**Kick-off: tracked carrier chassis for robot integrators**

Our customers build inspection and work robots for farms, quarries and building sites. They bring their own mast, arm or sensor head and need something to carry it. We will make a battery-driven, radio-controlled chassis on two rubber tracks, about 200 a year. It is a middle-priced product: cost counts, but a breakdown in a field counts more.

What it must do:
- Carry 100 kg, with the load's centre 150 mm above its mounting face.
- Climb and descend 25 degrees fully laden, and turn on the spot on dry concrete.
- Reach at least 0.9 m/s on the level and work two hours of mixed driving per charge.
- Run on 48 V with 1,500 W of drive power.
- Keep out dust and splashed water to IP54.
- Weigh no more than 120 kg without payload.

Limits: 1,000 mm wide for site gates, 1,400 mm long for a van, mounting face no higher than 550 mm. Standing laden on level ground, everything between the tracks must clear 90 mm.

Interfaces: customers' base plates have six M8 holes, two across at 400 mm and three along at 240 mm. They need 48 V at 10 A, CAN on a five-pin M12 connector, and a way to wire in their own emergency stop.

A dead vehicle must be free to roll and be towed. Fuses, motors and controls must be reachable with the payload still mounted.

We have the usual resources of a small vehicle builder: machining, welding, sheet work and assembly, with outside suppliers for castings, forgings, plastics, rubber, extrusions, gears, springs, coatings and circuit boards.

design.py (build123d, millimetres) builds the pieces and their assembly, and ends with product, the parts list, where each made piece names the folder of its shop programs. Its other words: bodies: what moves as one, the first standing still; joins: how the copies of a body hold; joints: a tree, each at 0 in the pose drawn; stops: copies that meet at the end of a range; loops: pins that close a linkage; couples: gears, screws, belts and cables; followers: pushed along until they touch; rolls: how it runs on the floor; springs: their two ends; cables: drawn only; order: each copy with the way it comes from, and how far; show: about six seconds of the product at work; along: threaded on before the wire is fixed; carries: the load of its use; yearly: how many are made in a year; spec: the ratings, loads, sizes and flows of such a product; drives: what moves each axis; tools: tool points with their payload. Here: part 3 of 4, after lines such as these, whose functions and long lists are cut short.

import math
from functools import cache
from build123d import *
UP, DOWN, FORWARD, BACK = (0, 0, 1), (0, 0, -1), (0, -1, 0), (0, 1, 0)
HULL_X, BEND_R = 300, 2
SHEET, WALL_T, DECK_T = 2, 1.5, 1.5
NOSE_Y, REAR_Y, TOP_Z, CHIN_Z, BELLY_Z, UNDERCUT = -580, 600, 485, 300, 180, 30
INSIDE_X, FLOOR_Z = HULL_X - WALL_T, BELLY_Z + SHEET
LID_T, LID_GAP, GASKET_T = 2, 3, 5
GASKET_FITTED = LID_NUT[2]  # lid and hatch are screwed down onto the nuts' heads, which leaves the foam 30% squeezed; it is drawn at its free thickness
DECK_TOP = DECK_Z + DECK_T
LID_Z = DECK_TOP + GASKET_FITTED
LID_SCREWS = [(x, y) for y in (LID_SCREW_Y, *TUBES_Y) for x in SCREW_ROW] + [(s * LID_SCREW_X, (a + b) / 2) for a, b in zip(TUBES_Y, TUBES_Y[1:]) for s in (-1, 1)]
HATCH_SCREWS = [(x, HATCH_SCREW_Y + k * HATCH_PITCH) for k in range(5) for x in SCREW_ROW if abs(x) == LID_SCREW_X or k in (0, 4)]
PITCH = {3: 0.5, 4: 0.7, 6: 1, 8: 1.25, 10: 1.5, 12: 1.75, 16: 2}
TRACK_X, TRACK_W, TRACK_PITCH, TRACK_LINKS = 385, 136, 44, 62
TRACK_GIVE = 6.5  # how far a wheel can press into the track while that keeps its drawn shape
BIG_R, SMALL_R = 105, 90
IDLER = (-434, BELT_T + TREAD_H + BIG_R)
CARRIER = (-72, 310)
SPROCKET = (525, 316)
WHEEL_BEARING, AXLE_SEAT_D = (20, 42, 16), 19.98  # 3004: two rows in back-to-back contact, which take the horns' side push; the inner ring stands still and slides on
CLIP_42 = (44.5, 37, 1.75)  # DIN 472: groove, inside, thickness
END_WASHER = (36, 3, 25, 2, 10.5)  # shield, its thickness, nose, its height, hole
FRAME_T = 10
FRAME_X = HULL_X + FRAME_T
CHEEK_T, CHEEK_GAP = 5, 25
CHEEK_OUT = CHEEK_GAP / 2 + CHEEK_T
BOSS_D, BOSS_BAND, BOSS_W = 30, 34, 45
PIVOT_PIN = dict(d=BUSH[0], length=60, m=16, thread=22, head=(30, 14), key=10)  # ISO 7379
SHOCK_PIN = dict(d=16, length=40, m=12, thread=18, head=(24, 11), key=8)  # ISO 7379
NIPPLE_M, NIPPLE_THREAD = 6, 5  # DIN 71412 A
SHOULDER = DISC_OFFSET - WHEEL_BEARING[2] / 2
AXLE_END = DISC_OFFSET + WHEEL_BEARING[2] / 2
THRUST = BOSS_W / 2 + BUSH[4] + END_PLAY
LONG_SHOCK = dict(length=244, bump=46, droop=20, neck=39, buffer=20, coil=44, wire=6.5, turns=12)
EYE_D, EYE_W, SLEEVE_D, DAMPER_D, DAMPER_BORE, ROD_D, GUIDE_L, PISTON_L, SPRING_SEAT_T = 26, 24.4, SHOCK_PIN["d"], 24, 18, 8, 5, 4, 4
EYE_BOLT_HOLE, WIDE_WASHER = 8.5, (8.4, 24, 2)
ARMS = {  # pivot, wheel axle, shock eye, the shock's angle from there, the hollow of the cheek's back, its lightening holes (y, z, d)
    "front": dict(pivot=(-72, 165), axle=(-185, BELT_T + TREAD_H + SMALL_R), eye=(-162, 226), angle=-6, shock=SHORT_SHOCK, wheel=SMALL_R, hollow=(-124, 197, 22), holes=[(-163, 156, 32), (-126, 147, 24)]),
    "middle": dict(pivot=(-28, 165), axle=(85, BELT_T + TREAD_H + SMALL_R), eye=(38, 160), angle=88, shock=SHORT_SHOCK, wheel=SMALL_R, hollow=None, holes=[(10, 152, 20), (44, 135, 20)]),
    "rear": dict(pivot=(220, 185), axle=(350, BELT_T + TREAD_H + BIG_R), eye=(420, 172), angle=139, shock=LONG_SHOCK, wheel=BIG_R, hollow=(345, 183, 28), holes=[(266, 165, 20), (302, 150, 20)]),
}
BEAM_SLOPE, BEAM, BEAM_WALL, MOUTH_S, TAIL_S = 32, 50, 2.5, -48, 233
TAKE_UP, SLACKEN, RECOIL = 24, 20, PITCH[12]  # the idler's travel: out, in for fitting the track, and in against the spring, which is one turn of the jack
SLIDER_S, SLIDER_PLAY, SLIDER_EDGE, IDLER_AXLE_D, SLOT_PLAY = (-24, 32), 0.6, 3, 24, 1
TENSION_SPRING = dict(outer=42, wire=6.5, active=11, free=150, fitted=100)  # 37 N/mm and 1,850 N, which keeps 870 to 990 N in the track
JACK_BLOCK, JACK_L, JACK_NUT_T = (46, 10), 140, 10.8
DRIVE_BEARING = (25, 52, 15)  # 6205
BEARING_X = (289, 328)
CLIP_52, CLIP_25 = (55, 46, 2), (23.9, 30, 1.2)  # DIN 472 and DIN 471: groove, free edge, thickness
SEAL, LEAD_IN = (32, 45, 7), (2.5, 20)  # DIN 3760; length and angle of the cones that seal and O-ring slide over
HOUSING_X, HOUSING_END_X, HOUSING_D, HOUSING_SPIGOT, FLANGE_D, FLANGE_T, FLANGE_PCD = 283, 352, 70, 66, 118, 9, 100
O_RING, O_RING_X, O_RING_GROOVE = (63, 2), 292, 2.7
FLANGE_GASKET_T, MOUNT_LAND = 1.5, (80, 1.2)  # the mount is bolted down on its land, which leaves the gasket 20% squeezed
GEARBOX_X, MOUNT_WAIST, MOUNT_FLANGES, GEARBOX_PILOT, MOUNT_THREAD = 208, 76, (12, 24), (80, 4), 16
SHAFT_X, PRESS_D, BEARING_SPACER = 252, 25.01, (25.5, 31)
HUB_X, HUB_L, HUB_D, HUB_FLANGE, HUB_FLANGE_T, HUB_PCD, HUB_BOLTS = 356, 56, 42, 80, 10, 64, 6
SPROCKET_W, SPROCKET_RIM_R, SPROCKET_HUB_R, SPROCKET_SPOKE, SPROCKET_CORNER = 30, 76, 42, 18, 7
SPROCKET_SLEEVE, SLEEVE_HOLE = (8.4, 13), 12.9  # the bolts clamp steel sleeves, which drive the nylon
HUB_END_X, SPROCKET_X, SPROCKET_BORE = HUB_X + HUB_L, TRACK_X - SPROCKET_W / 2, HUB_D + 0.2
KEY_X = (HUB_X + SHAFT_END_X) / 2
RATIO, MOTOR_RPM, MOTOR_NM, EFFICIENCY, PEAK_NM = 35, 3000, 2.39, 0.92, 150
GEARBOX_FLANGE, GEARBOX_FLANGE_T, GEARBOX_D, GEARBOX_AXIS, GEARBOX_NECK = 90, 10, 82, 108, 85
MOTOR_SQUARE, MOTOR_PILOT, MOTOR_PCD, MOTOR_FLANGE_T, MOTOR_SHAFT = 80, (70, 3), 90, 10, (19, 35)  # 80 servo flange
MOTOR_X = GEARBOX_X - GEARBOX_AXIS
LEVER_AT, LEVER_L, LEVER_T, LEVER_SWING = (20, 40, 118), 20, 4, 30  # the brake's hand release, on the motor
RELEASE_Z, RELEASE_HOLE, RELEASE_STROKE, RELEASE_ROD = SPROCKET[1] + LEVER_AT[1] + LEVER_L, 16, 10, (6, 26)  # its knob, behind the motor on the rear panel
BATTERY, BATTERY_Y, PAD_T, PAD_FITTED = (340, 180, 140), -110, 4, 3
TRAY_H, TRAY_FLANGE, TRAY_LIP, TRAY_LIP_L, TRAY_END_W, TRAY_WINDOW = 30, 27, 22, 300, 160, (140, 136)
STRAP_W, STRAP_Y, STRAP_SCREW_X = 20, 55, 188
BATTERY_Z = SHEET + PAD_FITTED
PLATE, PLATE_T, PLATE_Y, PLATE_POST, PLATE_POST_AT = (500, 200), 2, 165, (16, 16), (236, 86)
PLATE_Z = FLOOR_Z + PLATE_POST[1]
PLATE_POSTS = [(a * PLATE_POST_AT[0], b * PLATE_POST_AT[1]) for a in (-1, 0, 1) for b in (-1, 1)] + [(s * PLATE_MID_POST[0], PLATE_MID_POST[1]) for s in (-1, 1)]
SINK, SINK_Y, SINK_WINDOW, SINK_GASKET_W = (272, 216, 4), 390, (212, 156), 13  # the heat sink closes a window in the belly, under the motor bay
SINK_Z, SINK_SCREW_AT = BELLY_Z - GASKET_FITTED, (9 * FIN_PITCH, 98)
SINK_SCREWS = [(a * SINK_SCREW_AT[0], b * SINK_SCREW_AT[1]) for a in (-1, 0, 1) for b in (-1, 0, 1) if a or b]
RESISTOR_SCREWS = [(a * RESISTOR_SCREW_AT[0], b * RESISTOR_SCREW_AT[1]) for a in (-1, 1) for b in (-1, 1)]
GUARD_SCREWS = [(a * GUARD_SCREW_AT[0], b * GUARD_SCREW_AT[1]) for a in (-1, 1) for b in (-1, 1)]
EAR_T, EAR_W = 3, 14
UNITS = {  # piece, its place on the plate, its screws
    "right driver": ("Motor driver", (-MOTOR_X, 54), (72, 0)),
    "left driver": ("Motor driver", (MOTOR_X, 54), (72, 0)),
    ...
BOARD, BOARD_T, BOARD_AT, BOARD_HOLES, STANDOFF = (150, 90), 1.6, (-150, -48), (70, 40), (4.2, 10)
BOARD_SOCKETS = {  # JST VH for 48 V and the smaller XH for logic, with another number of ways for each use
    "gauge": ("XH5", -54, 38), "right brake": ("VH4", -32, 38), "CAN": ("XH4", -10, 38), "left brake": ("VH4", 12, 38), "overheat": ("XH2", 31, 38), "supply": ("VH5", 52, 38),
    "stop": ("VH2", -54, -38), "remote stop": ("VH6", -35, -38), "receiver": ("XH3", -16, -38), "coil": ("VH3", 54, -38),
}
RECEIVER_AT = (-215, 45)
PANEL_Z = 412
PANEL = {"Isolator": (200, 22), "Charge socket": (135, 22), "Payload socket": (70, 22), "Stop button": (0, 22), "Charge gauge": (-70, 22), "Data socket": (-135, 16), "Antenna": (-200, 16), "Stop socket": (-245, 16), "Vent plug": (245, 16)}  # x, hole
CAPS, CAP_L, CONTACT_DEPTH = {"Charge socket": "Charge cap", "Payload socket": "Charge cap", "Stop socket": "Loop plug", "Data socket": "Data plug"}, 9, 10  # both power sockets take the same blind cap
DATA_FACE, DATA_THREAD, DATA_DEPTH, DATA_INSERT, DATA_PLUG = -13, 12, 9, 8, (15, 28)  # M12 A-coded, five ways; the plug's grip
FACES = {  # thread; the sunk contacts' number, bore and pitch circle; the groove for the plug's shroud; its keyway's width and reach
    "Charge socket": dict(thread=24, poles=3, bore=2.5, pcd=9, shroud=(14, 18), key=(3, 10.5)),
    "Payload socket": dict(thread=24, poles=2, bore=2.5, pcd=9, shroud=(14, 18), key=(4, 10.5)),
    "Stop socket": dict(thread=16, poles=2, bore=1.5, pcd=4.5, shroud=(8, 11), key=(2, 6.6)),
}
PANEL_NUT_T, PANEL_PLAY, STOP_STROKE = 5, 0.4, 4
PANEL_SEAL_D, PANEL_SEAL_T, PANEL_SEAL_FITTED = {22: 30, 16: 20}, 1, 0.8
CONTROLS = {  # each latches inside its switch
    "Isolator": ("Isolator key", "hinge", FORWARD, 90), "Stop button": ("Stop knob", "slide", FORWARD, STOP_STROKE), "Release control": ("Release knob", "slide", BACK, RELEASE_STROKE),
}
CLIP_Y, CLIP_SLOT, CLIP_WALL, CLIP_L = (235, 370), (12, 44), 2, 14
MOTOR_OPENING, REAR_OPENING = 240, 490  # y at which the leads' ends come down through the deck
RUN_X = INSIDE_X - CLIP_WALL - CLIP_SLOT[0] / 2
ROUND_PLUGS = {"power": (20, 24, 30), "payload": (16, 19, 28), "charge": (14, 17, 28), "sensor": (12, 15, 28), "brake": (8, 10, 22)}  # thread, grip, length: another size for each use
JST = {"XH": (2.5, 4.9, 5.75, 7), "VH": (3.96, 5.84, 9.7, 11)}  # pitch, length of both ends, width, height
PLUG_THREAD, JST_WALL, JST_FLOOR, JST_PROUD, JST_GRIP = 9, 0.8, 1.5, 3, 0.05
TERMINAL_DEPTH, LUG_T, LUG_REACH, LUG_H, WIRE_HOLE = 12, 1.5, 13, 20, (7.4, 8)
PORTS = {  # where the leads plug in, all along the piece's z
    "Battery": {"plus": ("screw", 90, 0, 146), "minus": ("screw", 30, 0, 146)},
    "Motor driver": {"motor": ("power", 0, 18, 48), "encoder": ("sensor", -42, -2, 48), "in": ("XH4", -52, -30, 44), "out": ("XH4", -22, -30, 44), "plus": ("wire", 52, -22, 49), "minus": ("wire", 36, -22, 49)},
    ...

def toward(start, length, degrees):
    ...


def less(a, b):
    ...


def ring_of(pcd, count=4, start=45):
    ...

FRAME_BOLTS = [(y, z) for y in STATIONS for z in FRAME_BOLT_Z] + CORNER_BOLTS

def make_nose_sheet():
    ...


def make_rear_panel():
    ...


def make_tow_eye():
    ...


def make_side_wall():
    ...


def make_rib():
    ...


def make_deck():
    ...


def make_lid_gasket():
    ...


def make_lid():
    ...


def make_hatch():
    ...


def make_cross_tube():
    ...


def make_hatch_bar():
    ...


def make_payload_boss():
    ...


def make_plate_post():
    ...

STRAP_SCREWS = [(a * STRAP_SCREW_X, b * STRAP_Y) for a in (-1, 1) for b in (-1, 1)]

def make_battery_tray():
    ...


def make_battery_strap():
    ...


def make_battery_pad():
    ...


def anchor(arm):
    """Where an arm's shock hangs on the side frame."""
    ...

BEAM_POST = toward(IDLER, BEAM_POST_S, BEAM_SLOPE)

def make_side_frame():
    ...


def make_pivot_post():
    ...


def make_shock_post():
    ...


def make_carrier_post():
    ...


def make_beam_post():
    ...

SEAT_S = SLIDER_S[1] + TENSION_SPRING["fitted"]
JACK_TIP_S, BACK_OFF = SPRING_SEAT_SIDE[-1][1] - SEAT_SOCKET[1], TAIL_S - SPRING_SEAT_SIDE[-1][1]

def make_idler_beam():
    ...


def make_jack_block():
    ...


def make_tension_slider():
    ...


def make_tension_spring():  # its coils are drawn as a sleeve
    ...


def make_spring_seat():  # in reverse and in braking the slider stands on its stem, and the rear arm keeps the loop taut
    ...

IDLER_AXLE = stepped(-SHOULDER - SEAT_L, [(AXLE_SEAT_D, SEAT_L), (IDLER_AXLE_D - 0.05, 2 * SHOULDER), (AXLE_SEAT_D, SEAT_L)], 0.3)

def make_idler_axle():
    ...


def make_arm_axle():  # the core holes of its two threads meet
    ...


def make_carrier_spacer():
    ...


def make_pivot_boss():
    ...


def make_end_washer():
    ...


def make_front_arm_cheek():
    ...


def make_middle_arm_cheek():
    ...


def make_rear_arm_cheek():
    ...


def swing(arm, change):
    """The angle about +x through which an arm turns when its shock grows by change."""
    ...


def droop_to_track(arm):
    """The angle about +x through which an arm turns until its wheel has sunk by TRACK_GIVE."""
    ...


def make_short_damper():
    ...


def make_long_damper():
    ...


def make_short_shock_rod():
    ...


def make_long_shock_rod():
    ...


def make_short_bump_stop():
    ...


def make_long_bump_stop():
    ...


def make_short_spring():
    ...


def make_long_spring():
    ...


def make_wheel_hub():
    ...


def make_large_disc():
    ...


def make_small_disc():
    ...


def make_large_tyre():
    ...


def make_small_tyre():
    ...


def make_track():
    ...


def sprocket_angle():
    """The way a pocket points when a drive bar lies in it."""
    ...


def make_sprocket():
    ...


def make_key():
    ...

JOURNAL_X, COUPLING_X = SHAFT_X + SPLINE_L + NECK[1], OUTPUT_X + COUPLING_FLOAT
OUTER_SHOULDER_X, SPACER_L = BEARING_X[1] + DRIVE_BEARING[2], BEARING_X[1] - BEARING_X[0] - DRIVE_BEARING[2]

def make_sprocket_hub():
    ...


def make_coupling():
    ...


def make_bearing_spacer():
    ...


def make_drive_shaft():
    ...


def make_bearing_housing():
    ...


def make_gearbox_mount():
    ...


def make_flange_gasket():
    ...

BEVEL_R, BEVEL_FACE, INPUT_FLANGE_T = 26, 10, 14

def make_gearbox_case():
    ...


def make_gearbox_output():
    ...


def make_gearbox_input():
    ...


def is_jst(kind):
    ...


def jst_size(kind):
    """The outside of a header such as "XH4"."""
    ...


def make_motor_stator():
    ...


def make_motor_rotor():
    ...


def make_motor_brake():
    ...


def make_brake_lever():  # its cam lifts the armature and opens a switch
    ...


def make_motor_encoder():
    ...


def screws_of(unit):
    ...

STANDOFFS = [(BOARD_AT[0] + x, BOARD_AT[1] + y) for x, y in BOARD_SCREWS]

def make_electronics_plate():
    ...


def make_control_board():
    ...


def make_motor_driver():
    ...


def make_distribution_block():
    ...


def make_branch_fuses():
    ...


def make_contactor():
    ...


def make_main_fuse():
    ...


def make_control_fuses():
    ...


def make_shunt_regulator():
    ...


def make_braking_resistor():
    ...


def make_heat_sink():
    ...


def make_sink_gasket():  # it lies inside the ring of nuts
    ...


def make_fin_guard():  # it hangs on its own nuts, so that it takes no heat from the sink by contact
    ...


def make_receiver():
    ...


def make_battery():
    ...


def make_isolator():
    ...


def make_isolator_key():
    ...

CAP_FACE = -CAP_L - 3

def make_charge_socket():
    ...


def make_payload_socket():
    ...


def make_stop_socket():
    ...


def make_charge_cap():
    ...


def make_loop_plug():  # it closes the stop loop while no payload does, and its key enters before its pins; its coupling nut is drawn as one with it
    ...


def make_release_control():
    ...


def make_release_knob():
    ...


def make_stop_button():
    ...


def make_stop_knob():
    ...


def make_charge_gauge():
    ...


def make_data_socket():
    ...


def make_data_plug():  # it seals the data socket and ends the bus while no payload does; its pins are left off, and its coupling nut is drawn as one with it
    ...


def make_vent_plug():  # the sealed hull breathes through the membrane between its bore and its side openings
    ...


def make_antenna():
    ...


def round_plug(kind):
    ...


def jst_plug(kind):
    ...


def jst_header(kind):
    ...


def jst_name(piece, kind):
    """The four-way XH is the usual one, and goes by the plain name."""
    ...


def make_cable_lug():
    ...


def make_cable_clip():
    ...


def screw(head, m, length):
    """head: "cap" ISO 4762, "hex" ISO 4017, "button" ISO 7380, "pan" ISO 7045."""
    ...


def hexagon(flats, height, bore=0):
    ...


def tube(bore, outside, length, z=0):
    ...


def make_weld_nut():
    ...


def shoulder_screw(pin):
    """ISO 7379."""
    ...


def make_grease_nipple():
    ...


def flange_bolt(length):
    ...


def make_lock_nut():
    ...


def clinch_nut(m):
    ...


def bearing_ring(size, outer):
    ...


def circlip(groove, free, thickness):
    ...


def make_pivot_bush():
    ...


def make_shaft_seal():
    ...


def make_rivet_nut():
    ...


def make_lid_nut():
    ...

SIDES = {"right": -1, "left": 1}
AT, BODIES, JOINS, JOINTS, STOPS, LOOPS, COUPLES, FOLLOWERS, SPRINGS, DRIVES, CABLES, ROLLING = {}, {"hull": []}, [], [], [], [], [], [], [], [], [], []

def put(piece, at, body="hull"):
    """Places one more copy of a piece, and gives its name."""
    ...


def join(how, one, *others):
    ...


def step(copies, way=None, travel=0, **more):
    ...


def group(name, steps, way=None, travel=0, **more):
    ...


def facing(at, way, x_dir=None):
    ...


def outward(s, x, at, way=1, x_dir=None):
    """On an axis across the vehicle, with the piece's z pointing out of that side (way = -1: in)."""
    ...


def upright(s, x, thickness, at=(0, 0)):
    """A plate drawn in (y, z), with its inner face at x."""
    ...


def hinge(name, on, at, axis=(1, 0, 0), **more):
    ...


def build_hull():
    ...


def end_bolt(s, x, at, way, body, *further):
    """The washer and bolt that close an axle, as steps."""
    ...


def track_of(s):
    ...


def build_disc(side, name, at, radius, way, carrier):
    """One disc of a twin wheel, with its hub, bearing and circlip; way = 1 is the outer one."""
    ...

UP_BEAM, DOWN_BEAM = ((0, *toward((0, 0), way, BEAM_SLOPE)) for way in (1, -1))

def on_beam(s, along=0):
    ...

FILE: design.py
def build_frame(side):
    s = SIDES[side]
    out = (s, 0, 0)
    frame = put("Side frame", upright(s, HULL_X, FRAME_T))
    posts = [put("Pivot post", outward(s, FRAME_X, a["pivot"])) for a in ARMS.values()] + [put("Shock post", outward(s, FRAME_X, anchor(a))) for a in ARMS.values()]
    posts.append(put("Carrier post", outward(s, FRAME_X, CARRIER)))
    post = put("Beam post", outward(s, FRAME_X, BEAM_POST))
    beam, block = put("Idler beam", on_beam(s)), put("Jack block", on_beam(s, TAIL_S))
    join("weld", frame, post, *posts)  # MIG fillets of 7, and the gap between the two front pivots is filled; the spigots are plug welded from behind
    join("weld", beam, post, block)
    steps = group(f"{side} frame", [step(frame), step(post, out, 20), *(step(p, out, 20) for p in posts), step(beam, out, 20), step(block, UP_BEAM, 20)], out, 40)
    return steps + [step([put("Screw M10x25", outward(s, FRAME_X, at)) for at in FRAME_BOLTS], out, 180)]

def build_drive(side):
    s, body, rotor = SIDES[side], f"{side} drive", f"{side} motor"
    out, into, keyed = (s, 0, 0), (-s, 0, 0), (0, *toward((0, 0), 1, sprocket_angle()))
    still, turning = lambda x, way=1: outward(s, x, SPROCKET, way), lambda x, way=1: outward(s, x, SPROCKET, way, keyed)
    round_it = lambda x, way: [still(x, way) * Pos(*p) for p in ring_of(FLANGE_PCD)]
    housing, shaft = put("Bearing housing", still(HOUSING_X)), put("Drive shaft", turning(SHAFT_X), body)
    bearings = [[put("Drive bearing outer ring", still(x)), put("Drive bearing inner ring", still(x), body)] for x in BEARING_X]
    clip, seal = put("Housing circlip", still(BEARING_X[0] - CLIP_52[2])), put("Shaft seal", still(HOUSING_END_X - SEAL[2]))
    ring, spacer = put("Shaft circlip", turning(BEARING_X[0] - CLIP_25[2]), body), put("Bearing spacer", still(BEARING_X[1] - SPACER_L), body)
    join("press", shaft, bearings[0][1], bearings[1][1])
    join("snap", housing, clip)  # both circlips are set with pliers
    join("snap", shaft, ring)
    join("press", housing, seal)
    stack = [step(shaft), step(bearings[1], into, 110), step(spacer, into, 90), step(bearings[0], into, 70), step(ring, into, 50)]
    steps = group(f"{side} spindle", [step(housing), step(put("O-ring", still(O_RING_X)), into, 20), *group(f"{side} shaft", stack, into, 140),
                                       step(clip, into, 45), step(seal, out, 80), step(put("Key", turning(KEY_X), body), keyed, 10)], out, 70)
    case, output = put("Gearbox case", still(GEARBOX_X)), put("Gearbox output", turning(GEARBOX_X), body)
    motor_at = facing((s * MOTOR_X, SPROCKET[0] - GEARBOX_NECK, SPROCKET[1]), FORWARD)
    pinion = put("Gearbox input", motor_at * Pos(Z=-GEARBOX_NECK), rotor)
    coupling, mount, gasket = put("Coupling", turning(COUPLING_X), body), put("Gearbox mount", still(GEARBOX_X)), put("Flange gasket", still(INSIDE_X - FLANGE_GASKET_T))
    screws = [put("Screw M6x20", at) for at in round_it(GEARBOX_X - GEARBOX_FLANGE_T, -1)]
    steps += [step(gasket, path=[(-60 * s, 0, 0), (0, -75, 0), (0, 0, 250)])]
    steps += group(f"{side} gearbox", [step([case, output, pinion]), step(coupling, out, 45), step(mount, out, 90), step(screws, into, 160)], path=[(-50 * s, 0, 0), (0, -75, 0), (0, 0, 250)])
    steps += [step([put("Flange bolt M8x35", at) for at in round_it(FRAME_X + FLANGE_T, 1)], out, 130)]
    stator, spindle, brake, encoder = (put(f"Motor {p}", motor_at, rotor if p == "rotor" else "hull") for p in ("stator", "rotor", "brake", "encoder"))
    steps += [step([stator, spindle, brake, encoder, put("Brake lever", motor_at, f"{side} brake lever")], path=[(0, -215, 0), (0, 0, 250)]), step([put("Screw M6x20", motor_at * Pos(*p, MOTOR_FLANGE_T)) for p in ring_of(MOTOR_PCD)], path=[(0, -220, 0), (0, 0, 250)])]
    hub, sprocket = put("Sprocket hub", turning(HUB_X), body), put("Sprocket", turning(SPROCKET_X), body)
    sleeves, bolts = ([put(piece, turning(x) * Pos(*p), body) for p in ring_of(HUB_PCD, HUB_BOLTS, 0)] for piece, x in (("Sprocket sleeve", SPROCKET_X), ("Flange bolt M8x40", SPROCKET_X + SPROCKET_W)))
    join("press", sprocket, *sleeves)
    join("press", shaft, hub)
    steps += group(f"{side} sprocket", [step(hub), *group(f"{side} sleeves", [step(sprocket), step(sleeves, out, 40)], out, 50), step(bolts, out, 60)], out, 70)
    face = HUB_END_X + END_WASHER[1] + END_WASHER[3]
    steps += [step(put("End washer", turning(face, -1), body), out, 15), step(put("Bolt M10x25", turning(face), body), out, 35)]
    hinge(body, "hull", (s * TRACK_X, *SPROCKET))
    hinge(rotor, "hull", tuple(motor_at.position), (0, s, 0))
    COUPLES.append({"follows": rotor, "drive": body, "ratio": RATIO, "between": [pinion, output], "unit": True})
    DRIVES.append({"joint": body, "by": [stator, spindle], "rated": round(MOTOR_NM * RATIO * EFFICIENCY), "peak": PEAK_NM, "speed": round(6 * MOTOR_RPM / RATIO), "brake": True})  # the driver's current limit sets the peak
    return steps, motor_at


def build_idler(side):
    s, body, seated, jack, lock = SIDES[side], *(f"{side} {name}" for name in ("tension", "spring seat", "jack", "jack nut"))
    out, k, at = (s, 0, 0), 1 + (s > 0), lambda along: tuple(on_beam(s, along).position)
    slider, pin = put("Tension slider", on_beam(s), body), put("Idler axle", outward(s, TRACK_X, IDLER, x_dir=DOWN_BEAM), body)
    keeper = put("Keeper screw", on_beam(s, -max(r for r, _ in IDLER_AXLE)) * Rot(X=180), body)
    spring, seat = put("Tension spring", on_beam(s, SLIDER_S[1]), seated), put("Spring seat", on_beam(s), seated)
    head, nut_s = JACK_TIP_S + JACK_L, TAIL_S + JACK_BLOCK[1]
    bolt, nut = put("Jack screw", on_beam(s, head), jack), put("Jack nut", on_beam(s, nut_s), lock)
    (inner, inner_name, _), (outer, outer_name, rubber) = (build_disc(side, "idler", IDLER, BIG_R, way, body) for way in (-1, 1))
    turns, on_jack = lambda mm: round(360 * mm / PITCH[12]), {"type": "screw", "at": at(TAIL_S), "pitch": PITCH[12], "holds_by": [nut, f"Jack block-{k}"]}
    # The slot gives all of TAKE_UP, as the arms rise. The track is drawn in one shape, so range and stop end at the track
    travel = [-RECOIL, TRACK_GIVE]
    JOINTS.append({"name": body, "type": "slide", "on": "hull", "moves": body, "at": at(0), "axis": DOWN_BEAM, "range": travel, "holds_by": "load"})  # the spring against the track's tension
    STOPS.extend({"joint": body, "at": end, "between": pair} for end, pair in zip(travel, ([slider, seat], [rubber, track_of(s)])))
    SPRINGS.append({"copy": spring, "from": [seated, at(SEAT_S)], "to": [body, at(SLIDER_S[1])]})
    # Backing the jack off frees the spring and lets the idler go SLACKEN in; as the track wears, jack and idler move out together
    travel = [-BACK_OFF, RECOIL]
    follows = [TENSION_SPRING["fitted"] - TENSION_SPRING["free"], RECOIL]  # the seat follows the jack until the spring is free; the rest of its way it goes with the idler
    JOINTS.append({"name": seated, "type": "slide", "on": "hull", "moves": seated, "at": at(SEAT_S), "axis": DOWN_BEAM, "range": follows})
    STOPS.append({"joint": seated, "at": RECOIL, "between": [seat, slider]})
    FOLLOWERS.append({"joint": seated, "between": [seat, bolt], "toward": -1})
    JOINTS.append({"name": jack, "on": "hull", "moves": jack, "axis": DOWN_BEAM, "range": [turns(end) for end in travel], "after": {lock: turns(RECOIL + 1)}, **on_jack})  # as far as it moves the seat; it unscrews right out
    JOINTS.append({"name": lock, "on": jack, "moves": lock, "axis": UP_BEAM, "range": [0, turns(head - nut_s - JACK_NUT_T)], **on_jack})
    return ([*group(f"{side} jack screw", [step(bolt), step(nut, DOWN_BEAM, JACK_L)], UP_BEAM, 115), step(seat, DOWN_BEAM, 220), step(spring, DOWN_BEAM, 190), step(slider, DOWN_BEAM, 90),
             inner, step(inner_name, FORWARD, 200), step(pin, out, 130), step(keeper, DOWN_BEAM, 60), *end_bolt(s, TRACK_X - AXLE_END, IDLER, -1, body, (0, -200, 0))],
            [outer, step(outer_name, out, 40), *end_bolt(s, TRACK_X + AXLE_END, IDLER, 1, body)])


def build_arm(side, name):
    s, arm, body = SIDES[side], ARMS[name], f"{side} {name} arm"
    shock, out, into = arm["shock"], (s, 0, 0), (-s, 0, 0)
    size, case, slide = "Long" if shock is LONG_SHOCK else "Short", f"{side} {name} damper", f"{side} {name} shock"
    cheeks = [put(f"{name.title()} arm cheek", upright(s, x, CHEEK_T, arm["pivot"]), body) for x in (TRACK_X - CHEEK_OUT, TRACK_X + CHEEK_GAP / 2)]
    boss, pin = put("Pivot boss", outward(s, TRACK_X, arm["pivot"], x_dir=DOWN), body), put("Arm axle", outward(s, TRACK_X, arm["axle"]), body)
    nipple = put("Grease nipple", facing((s * TRACK_X, *less(arm["pivot"], (0, BOSS_BAND / 2))), DOWN), body)  # it fills the room between the bushes
    bushes = [put("Pivot bush", outward(s, TRACK_X + way * BOSS_W / 2, arm["pivot"], way), body) for way in (-1, 1)]
    for round_piece in (boss, pin):
        join("weld", round_piece, *cheeks)  # MIG fillets on the outer faces
    join("press", boss, *bushes)
    top, eye, up = (s * TRACK_X, *anchor(arm)), (s * TRACK_X, *arm["eye"]), (0, *toward((0, 0), 1, arm["angle"]))
    down = tuple(-v for v in up)
    unit = [put(f"{size} damper", facing(top, down), case), put(f"{size} shock rod", facing(eye, up), slide),
            put(f"{size} bump stop", facing(eye, up) * Pos(Z=shock["neck"]), slide), put(f"{size} spring", facing(top, down) * Pos(Z=shock["neck"]), case)]
    sleeve = put("Shock sleeve", outward(s, TRACK_X - CHEEK_GAP / 2, arm["eye"]), body)
    steps = [step(cheeks[0]), step([boss, pin], out, 60), step(cheeks[1], out, 60), step(bushes[0], into, 25), step(bushes[1], out, 25), step(nipple, DOWN, 25)]
    steps += group(slide, [step(unit), step(sleeve, out, 30)], up, 50)
    steps += [step(put("Wide washer M8", outward(s, TRACK_X + CHEEK_OUT, arm["eye"]), body), out, 10), step(put("Screw M8x50", outward(s, TRACK_X + CHEEK_OUT + WIDE_WASHER[2], arm["eye"]), body), out, 55),
              step(put("Lock nut M8", outward(s, TRACK_X - CHEEK_OUT, arm["eye"], -1), body), into, 20)]
    discs = {}
    for way in (-1, 1):
        wheel, wheel_name, rubber = build_disc(side, f"{name} wheel", arm["axle"], arm["wheel"], way, body)
        discs[way] = [wheel, step(wheel_name, (s * way, 0, 0), 40), *end_bolt(s, TRACK_X + way * AXLE_END, arm["axle"], way, body)]
    # The wheel sinks 20 to 27, pushing the track down, until the piston meets its guide. The track is drawn in one shape, so range and stop end at the track
    bump, droop = round(swing(arm, -shock["bump"]), 2), round(droop_to_track(arm), 2)
    hinge(body, "hull", (s * TRACK_X, *arm["pivot"]), range=sorted((bump, droop)), holds_by="load")  # the spring against the vehicle's weight
    hinge(case, "hull", top, range=[-20, 20])  # it has no stops, and swings only as far as the arm takes it
    JOINTS.append({"name": slide, "type": "slide", "on": case, "moves": slide, "at": eye, "axis": up, "range": [-shock["droop"], shock["bump"]]})
    LOOPS.append({"between": [slide, body], "at": eye, "axis": (1, 0, 0)})
    STOPS.extend([{"joint": body, "at": bump, "between": [unit[2], unit[0]]}, {"joint": body, "at": droop, "between": [rubber, track_of(s)]}])
    seat = lambda length: (s * TRACK_X, *toward(arm["eye"], length, arm["angle"]))
    SPRINGS.append({"copy": unit[3], "from": [case, seat(shock["length"] - shock["neck"])], "to": [slide, seat(shock["neck"])]})
    return [*group(body, steps + discs[-1], out, 150), step(put("Pivot pin", outward(s, TRACK_X + THRUST, arm["pivot"])), out, 110),
            step(put("Shock pin", outward(s, TRACK_X + CHEEK_GAP / 2, anchor(arm))), out, 110)], discs[1]


def build_running_gear(side):
    s = SIDES[side]
    out = (s, 0, 0)
    (inner, inner_name, _), (outer, outer_name, _) = (build_disc(side, "carrier", CARRIER, SMALL_R, way, "hull") for way in (-1, 1))
    steps, outer_discs = build_idler(side)
    steps += [inner, step(inner_name, out, 140), step(put("Carrier spacer", outward(s, TRACK_X - SHOULDER, CARRIER)), out, 110)]
    for name in ARMS:
        arm, its_disc = build_arm(side, name)
        steps, outer_discs = steps + arm, outer_discs + its_disc
    track = step(put("Track", upright(s, TRACK_X, 0)), in_place="wound")  # an endless belt: with the idler drawn back it is worked over the sprocket and pushed on from the side
    return [*steps, track, *outer_discs, outer, step(outer_name, out, 40), *end_bolt(s, TRACK_X + AXLE_END, CARRIER, 1, "hull")]


def cable(d, colour, *corners):
    """A cable along straight runs between corners, with bends of four diameters' radius."""
    corners = [Vector(c) for c in corners]
    ways = [(b - a).normalized() for a, b in zip(corners, corners[1:])]
    through = [(corners[0], ways[0])]
    for corner, a, b in zip(corners[1:], ways, ways[1:]):
        reach = 4 * d * math.tan(math.radians(a.get_angle(b) / 2))
        through += [(corner - a * reach, a), (corner + b * reach, b)]
    through.append((corners[-1], ways[-1]))
    CABLES.append({"d": d, "finish": f"{colour} plastic", "through": [["hull", [round(v, 2) for v in p], [round(v, 3) for v in w]] for p, w in through]})


def build_panel_part(piece, x, z, d, side=""):
    """A part of the rear panel with its seal, nut, and knob or cap: its steps, its place, and its copies."""
    panel, inside = facing((x, REAR_Y, z), FORWARD), piece == "Isolator"
    at = panel * Pos(Z=PANEL_SEAL_FITTED * (1 if inside else -1))
    seal, parts = put(f"Panel seal {d}", panel * Pos(Z=SHEET if inside else -PANEL_SEAL_T)), [put(piece, at)]
    if piece in CONTROLS:
        knob, kind, axis, travel = CONTROLS[piece]
        parts.append(put(knob, at, body := f"{side} {knob}".strip().lower()))
        JOINTS.append({"name": body, "type": kind, "on": "hull", "moves": body, "at": tuple(at.position), "axis": axis, "range": [0, travel], "holds_by": parts[::-1]})
    if inside:
        steps = [*group(parts[0].lower(), [step(parts), step(seal, BACK, 45)], path=[(0, -130, 0), (0, 0, 120)]), step(put(f"Panel nut M{d}", panel * Rot(X=180)), BACK, 45)]
    else:
        steps = [*group(parts[0].lower(), [step(parts), step(seal, FORWARD, 55)], BACK, 60), step(put(f"Panel nut M{d}", panel * Pos(Z=SHEET)), path=[(0, -110, 0), (0, 0, 150)])]
    return steps + ([step(put(CAPS[piece], at), BACK, 20)] if piece in CAPS else []), at, parts


def build_release(side, motor_at):
    """Pulling the knob, and turning it to lock, lifts this side's brake by a wire."""
    steps, at, _ = build_panel_part("Release control", SIDES[side] * MOTOR_X, RELEASE_Z, RELEASE_HOLE, side)
    lever, pull = f"{side} brake lever", f"{side} release knob"
    tip, rod_end = (motor_at * Pos(*LEVER_AT) * Pos(0, LEVER_L, -3)).position, (at * Pos(Z=RELEASE_ROD[1])).position
    hinge(lever, "hull", tuple((motor_at * Pos(*LEVER_AT)).position), (-1, 0, 0), range=[0, LEVER_SWING])
    COUPLES.append({"follows": lever, "drive": pull, "ratio": LEVER_SWING / RELEASE_STROKE, "cable": True})
    CABLES.append({"d": 1.5, "finish": "steel", "through": [[body, [round(v, 2) for v in p], BACK] for body, p in ((lever, tip), (pull, rod_end))]})
    return steps


def build_resistor():
    """The resistor lies on its heat sink in thermal paste; the sink is screwed up onto the nuts' heads, which squeeze its gasket 30% and keep its heat off the belly's coat."""
    at = Pos(0, SINK_Y, SINK_Z)
    sink, gasket = put("Heat sink", at), put("Sink gasket", at * Pos(Z=(GASKET_FITTED - GASKET_T) / 2))
    join("glue", sink, gasket)  # self-adhesive
    steps = [step(sink), step(put("Braking resistor", at), UP, 30), step([put("Screw M4x8", at * Pos(*p, SHEET)) for p in RESISTOR_SCREWS], UP, 30), step(gasket, UP, 40)]
    return [*group("heat sink", steps, DOWN, 40), step([put("Screw M6x20", at * Pos(*p, -SINK[2]) * Rot(X=180)) for p in SINK_SCREWS], DOWN, 70),
            step(put("Fin guard", at), DOWN, 70), step([put("Screw M6x16", at * Pos(*p, -SHEET) * Rot(X=180)) for p in GUARD_SCREWS], DOWN, 30)]


def build_electrics(walls, motors):
    on_plate = lambda x, y, z=PLATE_T: Pos(x, PLATE_Y + y, PLATE_Z + z)
    plate = put("Electronics plate", on_plate(0, 0, 0))
    nuts = [put("Clinch nut M4", on_plate(*at, 0) * Rot(X=180)) for unit in UNITS for at in screws_of(unit)]
    pillars = [put("Standoff", on_plate(*at, 0)) for at in STANDOFFS]
    place = {unit: (piece, on_plate(*at)) for unit, (piece, at, _) in UNITS.items()} | {"receiver": ("Receiver", on_plate(*RECEIVER_AT))}
    name = {unit: put(*place[unit]) for unit in place}
    board_at = on_plate(*BOARD_AT, STANDOFF[1])
    board = put("Control board", board_at)
    mouths = {use: board_at * Pos(*at, BOARD_T + jst_size(kind)[2]) for use, (kind, *at) in BOARD_SOCKETS.items()}
    headers = {use: put(jst_name("Board socket", BOARD_SOCKETS[use][0]), at) for use, at in mouths.items()}
    join("press", plate, *nuts, *pillars)
    join("glue", plate, name["receiver"])  # its own adhesive pad
    join("solder", board, *headers.values())
    steps = group("electronics", [step(plate), step(nuts + pillars, DOWN, 15), step(name.values(), UP, 70), step([put("Screw M4x8", on_plate(*at, PLATE_T + EAR_T)) for unit in UNITS for at in screws_of(unit)], UP, 70),
                                  *group("board", [step(board), step(headers.values(), UP, 10)], UP, 70), step([put("Screw M3x6", on_plate(*at, STANDOFF[1] + BOARD_T)) for at in STANDOFFS], UP, 70)], UP, 320)
    steps.append(step([put("Screw M6x10", on_plate(*at)) for at in PLATE_POSTS], UP, 300))
    for piece, (x, d) in PANEL.items():
        more, at, parts = build_panel_part(piece, x, PANEL_Z, d)
        steps, place[piece], name[piece] = steps + more, (piece, at), parts[0]
    for side in SIDES:
        steps += build_release(side, motors[side])
    for wall, s in zip(walls, SIDES.values()):
        join("glue", wall, *(clips := [put("Cable clip", outward(s, INSIDE_X, (y, PANEL_Z), -1, UP)) for y in CLIP_Y]))  # self-adhesive
        steps.append(step(clips, path=[(-45 * s, 0, 0), (0, 0, 120)]))
    tray = Pos(0, BATTERY_Y, FLOOR_Z)
    place["battery"] = "Battery", tray * Pos(Z=BATTERY_Z)
    name["battery"] = put(*place["battery"])
    join("glue", "Battery tray-1", pad := put("Battery pad", tray * Pos(Z=SHEET)))  # self-adhesive
    steps += [step(pad, UP, 320), step(name["battery"], UP, 320), step([put("Battery strap", tray * Pos(Y=s * STRAP_Y)) for s in (-1, 1)], UP, 320),
              step([put("Screw M6x10", tray * Pos(*at, TRAY_H + 2 * SHEET)) for at in STRAP_SCREWS], UP, 300)]
    place["resistor"] = "Braking resistor", AT["Braking resistor"][0]
    for side in SIDES:
        place |= {f"{side} {part}": (f"Motor {part}", motors[side]) for part in ("stator", "brake", "encoder")}
    plugs, clamps = [], []

    def lead(unit, port, turn=0, stack=1):
        """Fits the plug or lug that a port takes, and gives the point at which its cable starts."""
        if unit == "board":
            kind, at, owner = BOARD_SOCKETS[port][0], mouths[port], headers[port]
        else:
            piece, at = place[unit]
            kind, *where = PORTS[piece][port]
            at, owner = at * Pos(*where), name.get(unit)
        way = Plane(at).z_dir

        def fit(copy, travel):
            """Straight down from above, or down through the deck's opening and then along."""
            if way.Z > 0.5:
                return step(copy, UP, travel)
            return step(copy, path=[(0, min(-travel, (REAR_OPENING if at.position.Y > SPROCKET[0] else MOTOR_OPENING) - at.position.Y), 0), (0, 0, 250)])

        if kind in ROUND_PLUGS:
            plugs.append(fit(put(f"{kind.title()} plug", at), 15))
            return (at * Pos(Z=ROUND_PLUGS[kind][2])).position
        if is_jst(kind):
            join("press", owner, plug := put(jst_name("Signal plug", kind), at))  # held by its friction lock, and pulled by hand
            plugs.append(fit(plug, 15))
            return (at * Pos(Z=JST_PROUD)).position
        if kind == "screw":
            at = at * Pos(Z=LUG_T * (stack == 2)) * Rot(Z=turn)
            plugs.append(fit(put("Cable lug", at), 15))
            if stack:
                clamps.append(fit(put("Screw M6x10", at * Pos(Z=LUG_T)), 15))
            return (at * Pos(LUG_REACH, 0, LUG_H)).position
        return (at * Pos(Z=-WIRE_HOLE[1] * (kind == "wire"))).position

    def arch(d, colour, a, b, z, *by):
        """Up from a, along at height z by way of the points (x, y), and down to b."""
        cable(d, colour, a, (a.X, a.Y, z), *((*p, z) for p in by), (b.X, b.Y, z), b)

    def along_wall(d, colour, a, b, s, z, leave_y, *by):
        """Up from a, through the clips on a wall, and across to b on the rear panel."""
        by = by or [(a.X, a.Y)]
        cable(d, colour, a, (a.X, a.Y, z), *((*p, z) for p in by if p != (a.X, a.Y)), (s * RUN_X, by[-1][1], z), (s * RUN_X, leave_y, z), (b.X, leave_y, b.Z), b)

    def from_motor(d, colour, a, b, *by):
        """Forward from a motor, and down to b."""
        cable(d, colour, a, *((*p, a.Z) for p in by), (b.X, b.Y, a.Z), b)

    # 48 V from the battery to the distribution blocks, 10 mm2
    arch(7, "red", lead("battery", "plus"), lead("fuse", "in"), 390)
    along_wall(7, "red", lead("fuse", "out", 0, 0), lead("Isolator", "in"), 1, PANEL_Z - 16, 500)
    along_wall(7, "red", lead("contactor", "in", 0, 0), lead("Isolator", "out"), 1, PANEL_Z + 16, 500)
    arch(7, "red", lead("contactor", "out"), lead("plus", "in"), 325)
    arch(7, "black", lead("battery", "minus"), lead("minus", 4), 390)
    # from the blocks to the drivers and the shunt regulator, each by its own 35 A fuse, and on to the resistor, 4 mm2
    for way, (unit, z) in zip((1, 2, 3), (("right driver", 290), ("left driver", 290), ("shunt", 345))):
        arch(4.5, "red", lead("plus", unit), lead(unit, "plus"), z)
        arch(4.5, "black", lead("minus", way), lead(unit, "minus"), z + 14)
    for end in ("plus", "minus"):
        arch(4.5, "white", lead("shunt", f"dump {end}"), lead("resistor", end), 270)
    arch(3, "white", lead("resistor", "overheat"), lead("board", "overheat"), 256, (-180, 300), (-180, 175))
    # the board's feed, 10 mm2 as far as its fuse; from their fuses, feed and precharge wire are 0.5 mm2, as is the return
    arch(7, "red", lead("contactor", "in", 180, 2), lead("fuses", "feed in"), 335)
    feed, ways = lead("board", "supply"), Vector(2 * JST["VH"][0], 0, 0)
    arch(2, "red", feed - ways, lead("fuses", "feed out"), 244)
    arch(2, "red", feed + ways, lead("plus", "bus"), 250)
    arch(2, "black", feed, lead("minus", 0), 272, (-80, 118))
    # charge and payload sockets, each by its own fuse: 10 mm2 as far as that, 4 mm2 from there
    arch(7, "red", lead("fuse", "out", 180, 2), lead("fuses", "charge in"), 375, (155, 114), (10, 114))
    charge, payload, apart = lead("Charge socket", "lead"), lead("Payload socket", "lead"), Vector(0, 0, 2.75)
    along_wall(4.5, "red", lead("fuses", "charge out"), charge + apart, 1, PANEL_Z - apart.Z, 460, (25, 114))
    along_wall(4.5, "black", lead("minus", 6), charge - apart, 1, PANEL_Z - 3 * apart.Z, 460)
    along_wall(4.5, "red", lead("fuses", "payload out"), payload + apart, 1, PANEL_Z + 3 * apart.Z, 425, (0, 114))
    along_wall(4.5, "black", lead("minus", 5), payload - apart, 1, PANEL_Z + apart.Z, 425)
    arch(4, "grey", lead("board", "coil"), lead("contactor", "coil"), 274, (103, 70))
    for side in SIDES:
        from_motor(9, "orange", lead(f"{side} stator", "power"), lead(f"{side} driver", "motor"))
        from_motor(6, "green", lead(f"{side} encoder", "encoder"), lead(f"{side} driver", "encoder"))
        brake = lead(f"{side} brake", "brake")
        from_motor(4, "grey", brake, lead("board", f"{side} brake"), (brake.X, 205 if side == "right" else 176))
    # CAN from the board through both drivers to the data socket; radio; stop loop and gauge
    arch(4, "violet", lead("board", "CAN"), lead("right driver", "in"), 275)
    arch(4, "violet", lead("right driver", "out"), lead("left driver", "in"), 270)
    along_wall(4, "violet", lead("left driver", "out"), lead("Data socket", "lead"), -1, PANEL_Z, 470)
    arch(4, "grey", lead("board", "receiver"), lead("receiver", "link"), 262)
    aerial = lead("receiver", "aerial")
    along_wall(3, "black", aerial, lead("Antenna", "lead"), -1, PANEL_Z - 16, 500, (aerial.X, 195))
    along_wall(4, "yellow", lead("board", "stop"), lead("Stop button", "lead"), -1, PANEL_Z + 8, 420)
    along_wall(4, "yellow", lead("board", "remote stop"), lead("Stop socket", "lead"), -1, PANEL_Z + 16, 530)
    along_wall(4, "grey", lead("board", "gauge"), lead("Charge gauge", "lead"), -1, PANEL_Z - 8, 445)
    return steps + plugs + clamps


def build():
    steps, walls = build_hull()
    steps, motors = steps + build_resistor(), {}
    for side in SIDES:
        steps += build_frame(side)
    for side in SIDES:
        more, motors[side] = build_drive(side)
        steps += more
    for side in SIDES:
        steps += build_running_gear(side)
    steps += build_electrics(walls, motors)
    join("glue", "Deck-1", gasket := put("Lid gasket", Pos(Z=DECK_TOP - (GASKET_T - GASKET_FITTED) / 2)))  # self-adhesive
    return steps + [step(gasket, UP, 20), step([put(piece, Pos(Z=LID_Z)) for piece in ("Lid", "Hatch")], UP, 20),
                    step([put("Screw M6x16", Pos(x, y, LID_Z + LID_T)) for x, y in LID_SCREWS + HATCH_SCREWS], UP, 25)]


ORDER = build()


def copies(piece, shape):
    return [at * shape for at in AT[piece]]


if __name__ == "__main__":
    assembly = Compound(children=[
        *copies("Nose sheet", make_nose_sheet()),  # Nose sheet
        *copies("Rib", make_rib()),  # Rib
        *copies("Weld nut", make_weld_nut()),  # Weld nut
        *copies("Battery tray", make_battery_tray()),  # Battery tray
        *copies("Clinch nut M6", clinch_nut(6)),  # Clinch nut M6
        *copies("Plate post", make_plate_post()),  # Plate post
        *copies("Rear panel", make_rear_panel()),  # Rear panel
        *copies("Tow eye", make_tow_eye()),  # Tow eye
        *copies("Side wall", make_side_wall()),  # Side wall
        *copies("Deck", make_deck()),  # Deck
        *copies("Cross tube", make_cross_tube()),  # Cross tube
        *copies("Hatch bar", make_hatch_bar()),  # Hatch bar
        *copies("Payload boss", make_payload_boss()),  # Payload boss
        *copies("Rivet nut", make_rivet_nut()),  # Rivet nut
        *copies("Lid nut", make_lid_nut()),  # Lid nut
        *copies("Side frame", make_side_frame()),  # Side frame
        *copies("Pivot post", make_pivot_post()),  # Pivot post
        *copies("Shock post", make_shock_post()),  # Shock post
        *copies("Carrier post", make_carrier_post()),  # Carrier post
        *copies("Beam post", make_beam_post()),  # Beam post
        *copies("Idler beam", make_idler_beam()),  # Idler beam
        *copies("Jack block", make_jack_block()),  # Jack block
        *copies("Screw M10x25", screw("button", 10, 25)),  # Screw M10x25
        *copies("Bolt M10x25", screw("hex", 10, 25)),  # Bolt M10x25
        *copies("Bearing housing", make_bearing_housing()),  # Bearing housing
        *copies("Drive shaft", make_drive_shaft()),  # Drive shaft
        *copies("Drive bearing outer ring", bearing_ring(DRIVE_BEARING, True)),  # Drive bearing outer ring
        *copies("Drive bearing inner ring", bearing_ring(DRIVE_BEARING, False)),  # Drive bearing inner ring
        *copies("Bearing spacer", make_bearing_spacer()),  # Bearing spacer
        *copies("Housing circlip", circlip(*CLIP_52)),  # Housing circlip
        *copies("Shaft seal", make_shaft_seal()),  # Shaft seal
        *copies("O-ring", Torus(sum(O_RING) / 2, O_RING[1] / 2)),  # O-ring
        *copies("Shaft circlip", circlip(*CLIP_25)),  # Shaft circlip
        *copies("Key", make_key()),  # Key
        *copies("Gearbox case", make_gearbox_case()),  # Gearbox case
        *copies("Gearbox output", make_gearbox_output()),  # Gearbox output
        *copies("Gearbox input", make_gearbox_input()),  # Gearbox input
        *copies("Coupling", make_coupling()),  # Coupling
        *copies("Gearbox mount", make_gearbox_mount()),  # Gearbox mount
        *copies("Flange gasket", make_flange_gasket()),  # Flange gasket
        *copies("Screw M6x20", screw("cap", 6, 20)),  # Screw M6x20
        *copies("Flange bolt M8x35", flange_bolt(35)),  # Flange bolt M8x35
        *copies("Flange bolt M8x40", flange_bolt(40)),  # Flange bolt M8x40
        *copies("Motor stator", make_motor_stator()),  # Motor stator
        *copies("Motor rotor", make_motor_rotor()),  # Motor rotor
        *copies("Motor brake", make_motor_brake()),  # Motor brake
        *copies("Brake lever", make_brake_lever()),  # Brake lever
        *copies("Motor encoder", make_motor_encoder()),  # Motor encoder
        *copies("Sprocket hub", make_sprocket_hub()),  # Sprocket hub
        *copies("Sprocket", make_sprocket()),  # Sprocket
        *copies("Sprocket sleeve", tube(*SPROCKET_SLEEVE, SPROCKET_W)),  # Sprocket sleeve
        *copies("End washer", make_end_washer()),  # End washer

        *copies("Wheel hub", make_wheel_hub()),  # Wheel hub
        *copies("Small disc", make_small_disc()),  # Small disc
        *copies("Small tyre", make_small_tyre()),  # Small tyre
        *copies("Wheel bearing outer ring", bearing_ring(WHEEL_BEARING, True)),  # Wheel bearing outer ring
        *copies("Wheel bearing inner ring", bearing_ring(WHEEL_BEARING, False)),  # Wheel bearing inner ring
        *copies("Wheel circlip", circlip(*CLIP_42)),  # Wheel circlip
        *copies("Tension slider", make_tension_slider()),  # Tension slider
        *copies("Idler axle", make_idler_axle()),  # Idler axle
        *copies("Keeper screw", screw("cap", 6, 10)),  # Keeper screw
        *copies("Tension spring", make_tension_spring()),  # Tension spring
        *copies("Spring seat", make_spring_seat()),  # Spring seat
        *copies("Jack screw", screw("hex", 12, JACK_L)),  # Jack screw
        *copies("Jack nut", hexagon(18, JACK_NUT_T, 12)),  # Jack nut
        *copies("Large disc", make_large_disc()),  # Large disc
        *copies("Large tyre", make_large_tyre()),  # Large tyre
        *copies("Carrier spacer", make_carrier_spacer()),  # Carrier spacer
        *copies("Front arm cheek", make_front_arm_cheek()),  # Front arm cheek
        *copies("Pivot boss", make_pivot_boss()),  # Pivot boss
        *copies("Arm axle", make_arm_axle()),  # Arm axle
        *copies("Pivot bush", make_pivot_bush()),  # Pivot bush
        *copies("Pivot pin", shoulder_screw(PIVOT_PIN)),  # Pivot pin
        *copies("Shock pin", shoulder_screw(SHOCK_PIN)),  # Shock pin
        *copies("Grease nipple", make_grease_nipple()),  # Grease nipple
        *copies("Short damper", make_short_damper()),  # Short damper
        *copies("Short shock rod", make_short_shock_rod()),  # Short shock rod
        *copies("Short bump stop", make_short_bump_stop()),  # Short bump stop
        *copies("Short spring", make_short_spring()),  # Short spring
        *copies("Shock sleeve", tube(8.1, SLEEVE_D, CHEEK_GAP)),  # Shock sleeve
        *copies("Wide washer M8", tube(*WIDE_WASHER)),  # Wide washer M8
        *copies("Screw M8x50", screw("cap", 8, 50)),  # Screw M8x50
        *copies("Lock nut M8", make_lock_nut()),  # Lock nut M8
        *copies("Middle arm cheek", make_middle_arm_cheek()),  # Middle arm cheek
        *copies("Rear arm cheek", make_rear_arm_cheek()),  # Rear arm cheek
        *copies("Long damper", make_long_damper()),  # Long damper
        *copies("Long shock rod", make_long_shock_rod()),  # Long shock rod
        *copies("Long bump stop", make_long_bump_stop()),  # Long bump stop
        *copies("Long spring", make_long_spring()),  # Long spring
        *copies("Track", make_track()),  # Track
        *copies("Electronics plate", make_electronics_plate()),  # Electronics plate
        *copies("Clinch nut M4", clinch_nut(4)),  # Clinch nut M4
        *copies("Standoff", tube(3, *STANDOFF)),  # Standoff
        *copies("Motor driver", make_motor_driver()),  # Motor driver
        *copies("Distribution block", make_distribution_block()),  # Distribution block
        *copies("Contactor", make_contactor()),  # Contactor
        *copies("Main fuse", make_main_fuse()),  # Main fuse
        *copies("Shunt regulator", make_shunt_regulator()),  # Shunt regulator
        *copies("Braking resistor", make_braking_resistor()),  # Braking resistor
        *copies("Heat sink", make_heat_sink()),  # Heat sink
        *copies("Sink gasket", make_sink_gasket()),  # Sink gasket
        *copies("Fin guard", make_fin_guard()),  # Fin guard
        *copies("Branch fuses", make_branch_fuses()),  # Branch fuses
        *copies("Control fuses", make_control_fuses()),  # Control fuses
        *copies("Receiver", make_receiver()),  # Receiver
        *copies("Control board", make_control_board()),  # Control board
        *copies("Board socket", jst_header("XH4")),  # Board socket
        *copies("Board socket XH2", jst_header("XH2")),  # Board socket XH2
        *copies("Board socket XH3", jst_header("XH3")),  # Board socket XH3
        *copies("Board socket XH5", jst_header("XH5")),  # Board socket XH5
        *copies("Board socket VH2", jst_header("VH2")),  # Board socket VH2
        *copies("Board socket VH3", jst_header("VH3")),  # Board socket VH3
        *copies("Board socket VH4", jst_header("VH4")),  # Board socket VH4
        *copies("Board socket VH5", jst_header("VH5")),  # Board socket VH5
        *copies("Board socket VH6", jst_header("VH6")),  # Board socket VH6
        *copies("Screw M4x8", screw("pan", 4, 8)),  # Screw M4x8
        *copies("Screw M3x6", screw("pan", 3, 6)),  # Screw M3x6
        *copies("Screw M6x10", screw("button", 6, 10)),  # Screw M6x10
        *copies("Isolator", make_isolator()),  # Isolator
        *copies("Isolator key", make_isolator_key()),  # Isolator key
        *copies("Panel nut M22", hexagon(27, PANEL_NUT_T, 22)),  # Panel nut M22
        *copies("Charge socket", make_charge_socket()),  # Charge socket
        *copies("Charge cap", make_charge_cap()),  # Charge cap
        *copies("Payload socket", make_payload_socket()),  # Payload socket
        *copies("Stop socket", make_stop_socket()),  # Stop socket
        *copies("Loop plug", make_loop_plug()),  # Loop plug
        *copies("Release control", make_release_control()),  # Release control
        *copies("Release knob", make_release_knob()),  # Release knob
        *copies("Stop button", make_stop_button()),  # Stop button
        *copies("Stop knob", make_stop_knob()),  # Stop knob
        *copies("Charge gauge", make_charge_gauge()),  # Charge gauge
        *copies("Data socket", make_data_socket()),  # Data socket
        *copies("Data plug", make_data_plug()),  # Data plug
        *copies("Vent plug", make_vent_plug()),  # Vent plug
        *copies("Panel nut M16", hexagon(20, PANEL_NUT_T, 16)),  # Panel nut M16
        *copies("Panel seal 22", tube(22, PANEL_SEAL_D[22], PANEL_SEAL_T)),  # Panel seal 22
        *copies("Panel seal 16", tube(16, PANEL_SEAL_D[16], PANEL_SEAL_T)),  # Panel seal 16
        *copies("Antenna", make_antenna()),  # Antenna
        *copies("Cable clip", make_cable_clip()),  # Cable clip
        *copies("Battery", make_battery()),  # Battery
        *copies("Battery pad", make_battery_pad()),  # Battery pad
        *copies("Battery strap", make_battery_strap()),  # Battery strap
        *copies("Cable lug", make_cable_lug()),  # Cable lug
        *copies("Sensor plug", round_plug("sensor")),  # Sensor plug
        *copies("Brake plug", round_plug("brake")),  # Brake plug
        *copies("Charge plug", round_plug("charge")),  # Charge plug
        *copies("Payload plug", round_plug("payload")),  # Payload plug
        *copies("Signal plug", jst_plug("XH4")),  # Signal plug
        *copies("Signal plug XH2", jst_plug("XH2")),  # Signal plug XH2
        *copies("Signal plug XH3", jst_plug("XH3")),  # Signal plug XH3
        *copies("Signal plug XH5", jst_plug("XH5")),  # Signal plug XH5
        *copies("Signal plug VH2", jst_plug("VH2")),  # Signal plug VH2
        *copies("Signal plug VH3", jst_plug("VH3")),  # Signal plug VH3
        *copies("Signal plug VH4", jst_plug("VH4")),  # Signal plug VH4
        *copies("Signal plug VH5", jst_plug("VH5")),  # Signal plug VH5
        *copies("Signal plug VH6", jst_plug("VH6")),  # Signal plug VH6
        *copies("Power plug", round_plug("power")),  # Power plug
        *copies("Lid gasket", make_lid_gasket()),  # Lid gasket
        *copies("Lid", make_lid()),  # Lid
        *copies("Hatch", make_hatch()),  # Hatch
        *copies("Screw M6x16", screw("button", 6, 16)),  # Screw M6x16
    ])


def made(material, finish, *names):
    return {name: {"folder": name.lower().replace(" ", "_"), "material": material, "finish": finish} for name in names}


def thread(male, d, pitch, start, end):
    return {"male": male, "d": d, "pitch": pitch, "from": start, "to": end}


def bought(piece, name, material, finish, grams, *threads):
    threads = list(threads)
    for kind, x, y, z in PORTS.get(piece, {}).values():
        if kind in ROUND_PLUGS:
            threads.append(thread(False, ROUND_PLUGS[kind][0], 1, (x, y, z), (x, y, z - PLUG_THREAD - 0.5)))
        if kind == "screw":
            threads.append(thread(False, 6, 1, (x, y, z), (x, y, z - TERMINAL_DEPTH)))
    return {piece: {"bought": name, "material": material, "finish": finish, "grams": grams, **({"threads": threads} if threads else {})}}


def shock_parts(size, name, grams):
    parts = (("damper", "aluminium", "black paint"), ("shock rod", "steel", "chrome"), ("bump stop", "rubber", "black rubber"), ("spring", "spring steel", "chrome"))
    return {k: v for (part, material, finish), g in zip(parts, grams) for k, v in bought(f"{size} {part}", name, material, finish, g).items()}


def pin(piece, size, grams):
    length, m = size["length"], size["m"]
    return bought(piece, f"shoulder screw ISO 7379 {size['d']} x {length}, M{m}, stainless A2, with threadlocker", "stainless steel", "steel", grams,
                  thread(True, m, PITCH[m], (0, 0, -length - 1.5 * PITCH[m]), (0, 0, -length - size["thread"])))


def plug(kind, rating, *look):
    d = ROUND_PLUGS[kind][0]
    return bought(f"{kind.title()} plug", f"keyed circular plug M{d}, {rating}", *look, thread(True, d, 1, (0, 0, 0), (0, 0, -PLUG_THREAD)))


def jst_pair(kind):
    ways = kind[2]
    header, housing, amps, grams = (f"B{ways}B-XH-A", f"XHP-{ways}", 3, 0.4) if kind[:2] == "XH" else (f"B{ways}P-VH-FB-B", f"VHR-{ways}N", 10, 1.2)
    return (bought(jst_name("Board socket", kind), f"header JST {header}, {amps} A", "plastic", "white plastic", grams)
            | bought(jst_name("Signal plug", kind), f"keyed plug JST {housing}, {amps} A", "plastic", "white plastic", grams))


GREEN = "#6f9f72 paint"
MOTOR = "brushless servo motor 48 V 750 W 3000 rpm 2.39 Nm, 80 flange, with 5 Nm spring-applied brake with hand release, and 1024-line encoder"
GEARBOX = "right-angle planetary gearbox 35:1, 90 frame, 110 Nm rated, 176 Nm peak, output spline JIS D 2001 25 x 18 x 1.25"
BEARING = "double-row angular contact ball bearing 3004-2RS C3, 20 x 42 x 16"
RELEASE = "twist-lock pull control M16, stroke 10, sealed, with wire"
ISOLATOR, STOP = "battery isolator switch 60 V 100 A", "emergency stop button 22 mm, latching, normally closed, 60 V 3 A, IP65"
panel_thread = lambda d: thread(True, d, 1.5, (0, 0, 0), (0, 0, 12))
data_thread = lambda male, length: thread(male, DATA_THREAD, 1, (0, 0, DATA_FACE), (0, 0, DATA_FACE + length))
cap_thread = lambda male, piece: thread(male, FACES[piece]["thread"], 1, (0, 0, CAP_FACE), (0, 0, CAP_FACE + CAP_L - 1))

product = {
    "name": "Tracked robot chassis",
    "yearly": 200,
    "pieces": {
        **made("mild steel S235", GREEN, "Nose sheet", "Rear panel", "Side wall", "Rib", "Deck", "Cross tube", "Hatch bar", "Payload boss", "Plate post", "Battery tray"),
        **made("structural steel S355", GREEN, "Side frame", "Pivot post", "Shock post", "Carrier post", "Beam post", "Idler beam", "Jack block", "Tow eye",
               "Front arm cheek", "Middle arm cheek", "Rear arm cheek", "Pivot boss", "Arm axle"),
        **made("aluminium 5052-H32", GREEN, "Lid", "Hatch"),
        **made("aluminium 5052-H32", "aluminium", "Electronics plate", "Fin guard"),
        **made("aluminium 6061-T6", GREEN, "Bearing housing"),
        **made("aluminium 6061-T6", "aluminium", "Gearbox mount", "Spring seat"),
        **made("aluminium 6061-T6", "black aluminium", "Wheel hub"),
        **made("aluminium 6063-T6", "black aluminium", "Heat sink"),
        **made("mild steel S235", "zinc steel", "Battery strap"),
        **made("spring steel", "zinc steel", "Tension spring"),
        **made("acetal (POM)", "#1c1c20 plastic", "Tension slider"),
        **made("free-cutting steel 11SMnPb30", "zinc steel", "Bearing spacer", "Carrier spacer", "End washer"),
        **made("steel C45", "zinc steel", "Idler axle", "Sprocket hub"),
        **made("alloy steel 42CrMo4", "blackened steel", "Drive shaft", "Coupling"),
        **made("PA6-GF30", "#1c1c20 plastic", "Large disc", "Small disc"),
        **made("PA6", "#1c1c20 plastic", "Sprocket"),
        **made("rubber NR", "black rubber", "Large tyre", "Small tyre"),
        **made("rubber NBR", "black rubber", "Flange gasket"),
        **made("foam", "black foam", "Lid gasket", "Battery pad"),  # closed-cell EPDM
        **made("foam", "black foam", "Sink gasket"),
        **made("FR4", "green", "Control board"),
        **bought("Track", "endless rubber track 136 x 44 x 62, aramid cords, guide lugs 32 high", "rubber", "#3a3b40 rubber", 7350),
        **shock_parts("Short", "coil-over shock absorber 149 mm, 36 mm stroke, 25 N/mm, spring 90 free, bronze-bushed eyes", (110, 95, 4, 110)),
        **shock_parts("Long", "coil-over shock absorber 264 mm, 66 mm stroke, 32 N/mm, spring 195 free, bronze-bushed eyes", (190, 140, 6, 365)),
        **bought("Shock sleeve", "shock eye sleeve 8 x 16 x 25, stainless", "stainless steel", "steel", 29),
        **pin("Pivot pin", PIVOT_PIN, 245),
        **pin("Shock pin", SHOCK_PIN, 112),
        **bought("Grease nipple", "grease nipple DIN 71412 A M6", "steel", "zinc steel", 3, thread(True, NIPPLE_M, PITCH[NIPPLE_M], (0, 0, 0), (0, 0, -NIPPLE_THREAD))),
        **bought("Pivot bush", "flanged plain bush 20 x 23 x 16.5, wrapped bronze with grease pockets", "bronze", "bronze", 16),
        **bought("Wheel bearing outer ring", BEARING, "bearing steel", "steel", 58),
        **bought("Wheel bearing inner ring", BEARING, "bearing steel", "steel", 38),
        **bought("Wheel circlip", "circlip DIN 472 42 x 1.75", "spring steel", "blackened steel", 5.4),
        **bought("Housing circlip", "circlip DIN 472 52 x 2", "spring steel", "blackened steel", 9),
        **bought("Shaft circlip", "circlip DIN 471 25 x 1.2", "spring steel", "blackened steel", 2),
        **bought("Shaft seal", "radial shaft seal DIN 3760 32 x 45 x 7 NBR", "rubber NBR", "black rubber", 10),
        **bought("Key", "parallel key DIN 6885 A 8 x 7 x 50", "steel", "steel", 21),
        **bought("Sprocket sleeve", "compression sleeve 8.4 x 13 x 30", "steel", "zinc steel", 18),
        **bought("Gearbox case", GEARBOX, "aluminium", "aluminium", 2700, *(thread(False, 6, 1, (GEARBOX_NECK, y, z - GEARBOX_AXIS), (GEARBOX_NECK - INPUT_FLANGE_T, y, z - GEARBOX_AXIS)) for y, z in ring_of(MOTOR_PCD))),
        **bought("Gearbox output", GEARBOX, "steel", "steel", 1200),
        **bought("Gearbox input", GEARBOX, "steel", "steel", 300),
        **bought("Motor stator", MOTOR, "aluminium", "black paint", 1750),
        **bought("Motor rotor", MOTOR, "steel", "steel", 950),
        **bought("Motor brake", MOTOR, "steel", "zinc steel", 600),
        **bought("Brake lever", MOTOR, "steel", "zinc steel", 8),
        **bought("Motor encoder", MOTOR, "plastic", "black plastic", 80),
        **bought("Battery", "lithium battery pack 48 V 30 Ah, 80 A, 120 A peak, with common-port BMS protection and thermistor", "plastic", "#27508f plastic", 9500),
        **bought("Motor driver", "brushless servo driver 48 V, 20 A continuous, 45 A peak, CAN", "aluminium", "black paint", 420),
        **bought("Distribution block", "distribution block 7 ways, 125 A", "plastic", "grey plastic", 90),
        **bought("Contactor", "DC contactor 100 A, coil 48 V 6 W", "plastic", "black plastic", 190),
        **bought("Main fuse", "bolt-down fuse 58 V 80 A in its holder", "plastic", "black plastic", 50),
        **bought("Control fuses", "fuse block, three ways, the first two with one input, inputs for 10 mm2, with blade fuses 58 V 5, 15 and 15 A", "plastic", "black plastic", 55),
        **bought("Branch fuses", "fused distribution block 125 A, one input and four ways, with blade fuses 58 V 5, 35, 35 and 35 A", "plastic", "black plastic", 160),
